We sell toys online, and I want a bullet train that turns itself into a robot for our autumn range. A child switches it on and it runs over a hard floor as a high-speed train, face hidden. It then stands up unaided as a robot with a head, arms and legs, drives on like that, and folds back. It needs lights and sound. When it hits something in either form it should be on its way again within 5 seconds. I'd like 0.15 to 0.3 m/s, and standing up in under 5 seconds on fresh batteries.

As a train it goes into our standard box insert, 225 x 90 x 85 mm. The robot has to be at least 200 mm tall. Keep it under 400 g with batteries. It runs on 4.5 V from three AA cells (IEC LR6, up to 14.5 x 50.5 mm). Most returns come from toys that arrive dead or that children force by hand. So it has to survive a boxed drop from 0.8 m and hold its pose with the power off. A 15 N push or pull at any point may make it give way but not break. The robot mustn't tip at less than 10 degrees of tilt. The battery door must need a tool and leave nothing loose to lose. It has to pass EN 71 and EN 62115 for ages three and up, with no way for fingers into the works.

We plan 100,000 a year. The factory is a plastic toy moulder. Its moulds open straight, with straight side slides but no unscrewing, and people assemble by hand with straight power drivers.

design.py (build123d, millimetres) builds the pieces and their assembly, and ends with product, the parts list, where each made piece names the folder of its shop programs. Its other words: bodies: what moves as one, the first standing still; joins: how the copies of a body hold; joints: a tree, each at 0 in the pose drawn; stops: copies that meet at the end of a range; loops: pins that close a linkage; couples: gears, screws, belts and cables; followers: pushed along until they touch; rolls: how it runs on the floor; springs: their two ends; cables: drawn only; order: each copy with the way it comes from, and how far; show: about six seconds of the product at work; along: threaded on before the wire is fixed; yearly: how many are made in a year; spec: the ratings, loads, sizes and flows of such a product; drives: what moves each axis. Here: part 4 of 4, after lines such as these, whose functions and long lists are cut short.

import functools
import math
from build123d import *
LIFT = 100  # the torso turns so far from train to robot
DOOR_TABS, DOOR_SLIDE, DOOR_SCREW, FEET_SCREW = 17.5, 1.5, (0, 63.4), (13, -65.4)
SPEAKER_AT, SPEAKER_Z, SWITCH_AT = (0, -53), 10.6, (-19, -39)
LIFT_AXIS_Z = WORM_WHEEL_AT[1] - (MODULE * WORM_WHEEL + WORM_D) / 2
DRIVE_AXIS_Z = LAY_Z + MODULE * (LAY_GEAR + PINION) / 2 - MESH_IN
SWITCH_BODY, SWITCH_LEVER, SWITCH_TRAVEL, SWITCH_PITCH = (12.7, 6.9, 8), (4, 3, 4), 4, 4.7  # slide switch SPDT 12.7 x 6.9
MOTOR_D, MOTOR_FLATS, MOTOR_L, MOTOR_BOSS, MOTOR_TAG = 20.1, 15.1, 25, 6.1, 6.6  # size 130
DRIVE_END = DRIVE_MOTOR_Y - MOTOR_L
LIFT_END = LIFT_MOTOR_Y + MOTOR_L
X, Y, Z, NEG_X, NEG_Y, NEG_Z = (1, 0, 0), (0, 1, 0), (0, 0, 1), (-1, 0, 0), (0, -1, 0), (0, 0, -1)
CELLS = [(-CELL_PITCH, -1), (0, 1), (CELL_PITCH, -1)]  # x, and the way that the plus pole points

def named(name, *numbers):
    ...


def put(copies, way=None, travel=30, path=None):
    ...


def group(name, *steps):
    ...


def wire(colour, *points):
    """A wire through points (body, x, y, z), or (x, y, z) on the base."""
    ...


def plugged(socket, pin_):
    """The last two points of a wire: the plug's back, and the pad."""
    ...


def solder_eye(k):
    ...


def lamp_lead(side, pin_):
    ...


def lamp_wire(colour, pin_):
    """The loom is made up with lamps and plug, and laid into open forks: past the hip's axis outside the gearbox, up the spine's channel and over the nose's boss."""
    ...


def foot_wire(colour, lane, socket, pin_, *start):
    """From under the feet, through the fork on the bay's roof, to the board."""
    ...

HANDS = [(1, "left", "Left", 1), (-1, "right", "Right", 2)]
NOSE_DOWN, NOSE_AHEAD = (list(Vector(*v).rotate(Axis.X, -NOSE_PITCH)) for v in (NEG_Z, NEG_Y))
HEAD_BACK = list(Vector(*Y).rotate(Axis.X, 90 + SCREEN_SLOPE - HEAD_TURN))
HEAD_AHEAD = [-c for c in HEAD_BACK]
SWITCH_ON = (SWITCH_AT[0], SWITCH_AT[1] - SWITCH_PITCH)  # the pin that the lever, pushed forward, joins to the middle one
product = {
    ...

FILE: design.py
    # One rail: three AA cells, 4.5 V, 0.4 A running and 1.1 A at the most, as only one motor runs at a time; board and wires bear the 1.7 A of both. Its plus passes the slide switch, which is the only stop, to J1, a resettable fuse and a MOSFET against reversed cells.
    # A MOSFET feeds the drive motor by J2, through a 0.5 A fuse; a bridge of four the lift motor by J4; the voice chip, through a transistor, the speaker by J3; another MOSFET both lamps (32 mA) by J5.
    # Both motors return through one shunt. By it the controller ends a stroke of the lift before the clutch slips, and cuts a stalled drive. The wires' plugs are not drawn
    "cables": [
        wire("red", solder_eye(2), (15.6, -1, 21.3), (17, -4, 19.6), (18.2, -9, 17), (19.2, -20, 15), (16.5, -32, 16), (5, -40, 17.5), (-10, -41, 19), (SWITCH_ON[0] + 3, SWITCH_ON[1], 19.3), (*SWITCH_ON, 17.5)),
        foot_wire("red", -1, "supply", 1, (*SWITCH_AT, 17.5), (SWITCH_AT[0] + 3, SWITCH_AT[1], 19.5), (0, -39, 19.6), (14, -35, 19)),
        wire("black", solder_eye(0), (-14.6, 58.5, 22.8), (-13.4, 50, 23), (-13, 36, 23.5), (-9, 29, 27.5), (0, 28, 28), (14, 29, 29), (23, 32, 33), (28, 39, 41), (26.8, 44.6, 47.5), *plugged("supply", 2)),
        wire("blue", (MOTOR_TAG, DRIVE_END - 2.3, DRIVE_AXIS_Z), (11, 32, 32), (20, 31.4, 33.5), (24.5, 38, 36), (26.6, 49.6, 47), *plugged("drive", 1)),
        wire("white", (-MOTOR_TAG, DRIVE_END - 2.3, DRIVE_AXIS_Z), (-3, 31.5, 31.3), (10, 30.7, 31), (20, 30.4, 32.3), (25, 39, 34.5), (26.6, 51.6, 47), *plugged("drive", 2)),
        *(foot_wire("yellow", pin_ - 1, "speaker", pin_, (8.9, SPEAKER_AT[1] + off, SPEAKER_Z + 3.7), (12, SPEAKER_AT[1] + off + 1, SPEAKER_Z + 6), (18.5 + pin_, -42, 18)) for pin_, off in ((1, 1.2), (2, -1.2))),
        wire("blue", (0.8, LIFT_END + 2.2, LIFT_AXIS_Z + MOTOR_TAG), (10, 70.6, 60), (19, 69.3, 58), (23, 63, 58), (26.6, 56.5, 61), (26.6, 56, 64), *plugged("lift", 1)),
        wire("white", (0.8, LIFT_END + 2.2, LIFT_AXIS_Z - MOTOR_TAG), (10, 70.6, 49.5), (19, 69.3, 54), (23, 63.5, 56.5), (26.8, 59, 60.5), (26.6, 58.4, 64), *plugged("lift", 2)),
        lamp_wire("red", 1),
        lamp_wire("black", 2),
        *(wire(colour, lamp_lead(1, pin_), lamp_lead(-1, pin_)) for pin_, colour in ((1, "red"), (2, "black"))),
    ],
    "order": [
        put("Chassis-1"),
        *(step for n, contact in enumerate(["End contact-1", "Bridge contact-2", "Bridge contact-1"], 1) for step in (
            group(f"contact {n}", put(contact), put(f"Cell spring-{n}", (0, CELLS[n - 1][1], 0), 10)), put(f"@contact {n}", NEG_Z))),
        put("End contact-2", NEG_Z),
        group("switch", put(["Switch-1", "Switch lever-1"])), put("@switch", Z, 60),
        put("Speaker-1", Z, 60),
        put("Door insert-1", NEG_Z),
        put("Door strap-1", Z, 40),
        put("Axle-1", X, 80),
        put(["Rear wheel-1", "Front wheel-1"], X), put(["Rear wheel-2", "Front wheel-2"], NEG_X), put("Wheel pin-1", X), put("Wheel pin-2", NEG_X),
        group("spindle", put("Spindle-1"), put("Spindle gear-1", Z)),
        group("lay shaft", put("Lay shaft-1"), put("Lay gear-1", Y), put("Pinion-2", NEG_Y)),
        group("drive motor", put(["Motor-1", "Motor shaft-1"]), put("Pinion-1", Y)),
        group("drive axle", put("Turret axle-1"), put("Axle mitre-1", X), put("Drive wheel-1", X), put("Drive wheel-2", NEG_X), put("Tyre-1", X), put("Tyre-2", NEG_X)),
        group("drive", put("Drive case-1"), put("Crown pin-1", Z), put("@spindle", Z), put("@lay shaft", Z), put("Motor crown-1", Z), put("@drive motor", Z), put("Drive cover-1", Z),
              put("Turret-1", NEG_Z), put("Spindle mitre-1", NEG_Z), put("@drive axle", NEG_Z), put("Turret cap-1", NEG_Z), put(named("Screw", 11, 12), NEG_Z)),
        put("@drive", Z, 60), put(named("Long screw", 1, 2, 3, 4), Z, 50),
        put("Feet-1", Z, 60), put(named("Screw", 5, 6), NEG_Z),
        group("lift motor", put(["Motor-2", "Motor shaft-2"]), put("Worm-1", NEG_Y)),
        group("links", put("Back link-1"), put("Head rod-1", NEG_X), put("Short pin-5", NEG_X)),
        group("slider", put("Slider-1"), put("Arm rod-1", NEG_X), put("Short pin-2", NEG_X)),
        group("front", put("Torso front-1"), put("Breastplate-1", NEG_Y)),
        group("floor", put("Nose floor-1"), put(named("Lamp", 1, 2), [-c for c in NOSE_DOWN])),
        group("head", put("Head disc-1"), put("Head-1", HEAD_AHEAD), put(named("Screw", 24, 25), HEAD_BACK), put("Windscreen-1", HEAD_BACK)),
        group("nose", put("Nose-1"), put("Left lens-1", NEG_X, 12), put("Right lens-1", X, 12)),
        # The figure is built on its gearbox, off the chassis, so that a straight driver reaches the nose's screws from below.
        group("figure", put("Right lift case-1"), put(["Hip pin-1", *named("Gear pin", 1, 2, 3)], X), put("Thrust washer-1", X), put("Clutch spring-1", X), put("Clutch gear-1", X), put("Clutch pinion-1", X),
              put("@lift motor", X), put("Worm wheel-1", X), put("Step gear-1", X), put("Spine-1", X, 40), put("Left lift case-1", X), put(named("Long screw", 5, 6, 7, 8), X),
              put("Torso back-1", NEG_Y, 40), put(named("Screw", 13, 14), NEG_Y, 40),
              put([*named("Upper link", 1, 2), "Left lower link-1", "Right lower link-1"], NEG_Y), put(named("Link pin", 1, 2, 5, 6), NEG_Y),
              put("@slider", NEG_Y), put("Short pin-1", NEG_X, 40), put("Arm spring-1", NEG_Y), put("@front", NEG_Y, 80), put(named("Screw", 15, 16, 17, 18), Y, 80),
              put("@links", Z, 110), put("Short pin-3", NEG_X, 40),
              put("@floor", NEG_Y, 60), put("Long pin-1", X, 60), put("Short pin-4", NEG_X),
              put("@head", Y, 60), put("Long pin-2", X, 60), put("Short pin-6", NEG_X), put("Roof-1", HEAD_BACK), put(named("Screw", 22, 23), HEAD_AHEAD),
              put("@nose", NOSE_AHEAD, 90), put(named("Screw", 19, 20, 21), NOSE_DOWN, 130)),
        put("@figure", Z, 40), put(named("Screw", 7, 8, 9, 10), Z, 40),
        put("Board-1", path=[[1.5, 0, 0], [0, 0, 30]]), put(named("Screw", 26, 27), X),
        group("rear", put("Rear shell-1"), put("Roof patch-1", Z)), put("@rear", path=[[0, 10, 0], [0, 0, 42.6], [0, 18, 0], [0, 0, 24], [0, 60, 0]]), put(named("Screw", 1, 2, 3, 4), NEG_Z, 60),
        *(step for s, side, Side, n in HANDS for step in (
            group(f"{side} arm", put(f"{Side} forearm-1"), put(f"Gun-{n}", (-s, 0, 0)), put(f"Gun pin-{n}", (s, 0, 0)), put(f"{Side} panel-1", (s, 0, 0)), put(named("Screw", 26 + 2 * n, 27 + 2 * n), (-s, 0, 0))),
            put(f"@{side} arm", (s, 0, 0), 40), put(named("Link pin", 4 * n - 1, 4 * n), NEG_Y, 50))),
        *(put(f"Cell-{n}", NEG_Z) for n in (1, 2, 3)),
        # The strap is drawn as it stands behind the shut door; at the bench it is drawn out and pinned while the door is open.
        put("Battery door-1", path=[[0, DOOR_SLIDE, 0], [0, 0, -20]]), put("Short pin-7", NEG_Z), put("Door screw-1", NEG_Z),
    ],
    "show": [
        {"move": {"switch": SWITCH_TRAVEL}, "light": True, "seconds": 0.3},
        {"move": {"spindle": 720, "turret": -720}, "seconds": 0.8},
        {"move": {"lift": LIFT}, "seconds": 2.5},
        {"move": {"spindle": 1080}, "seconds": 0.5},
        {"move": {"spindle": 1800, "turret": -1440}, "seconds": 0.8},
        {"move": {"lift": 0}, "seconds": 2.5},
    ],
    "spec": {"grams": 340, "volts": 4.5},  # 270 g and three cells
}
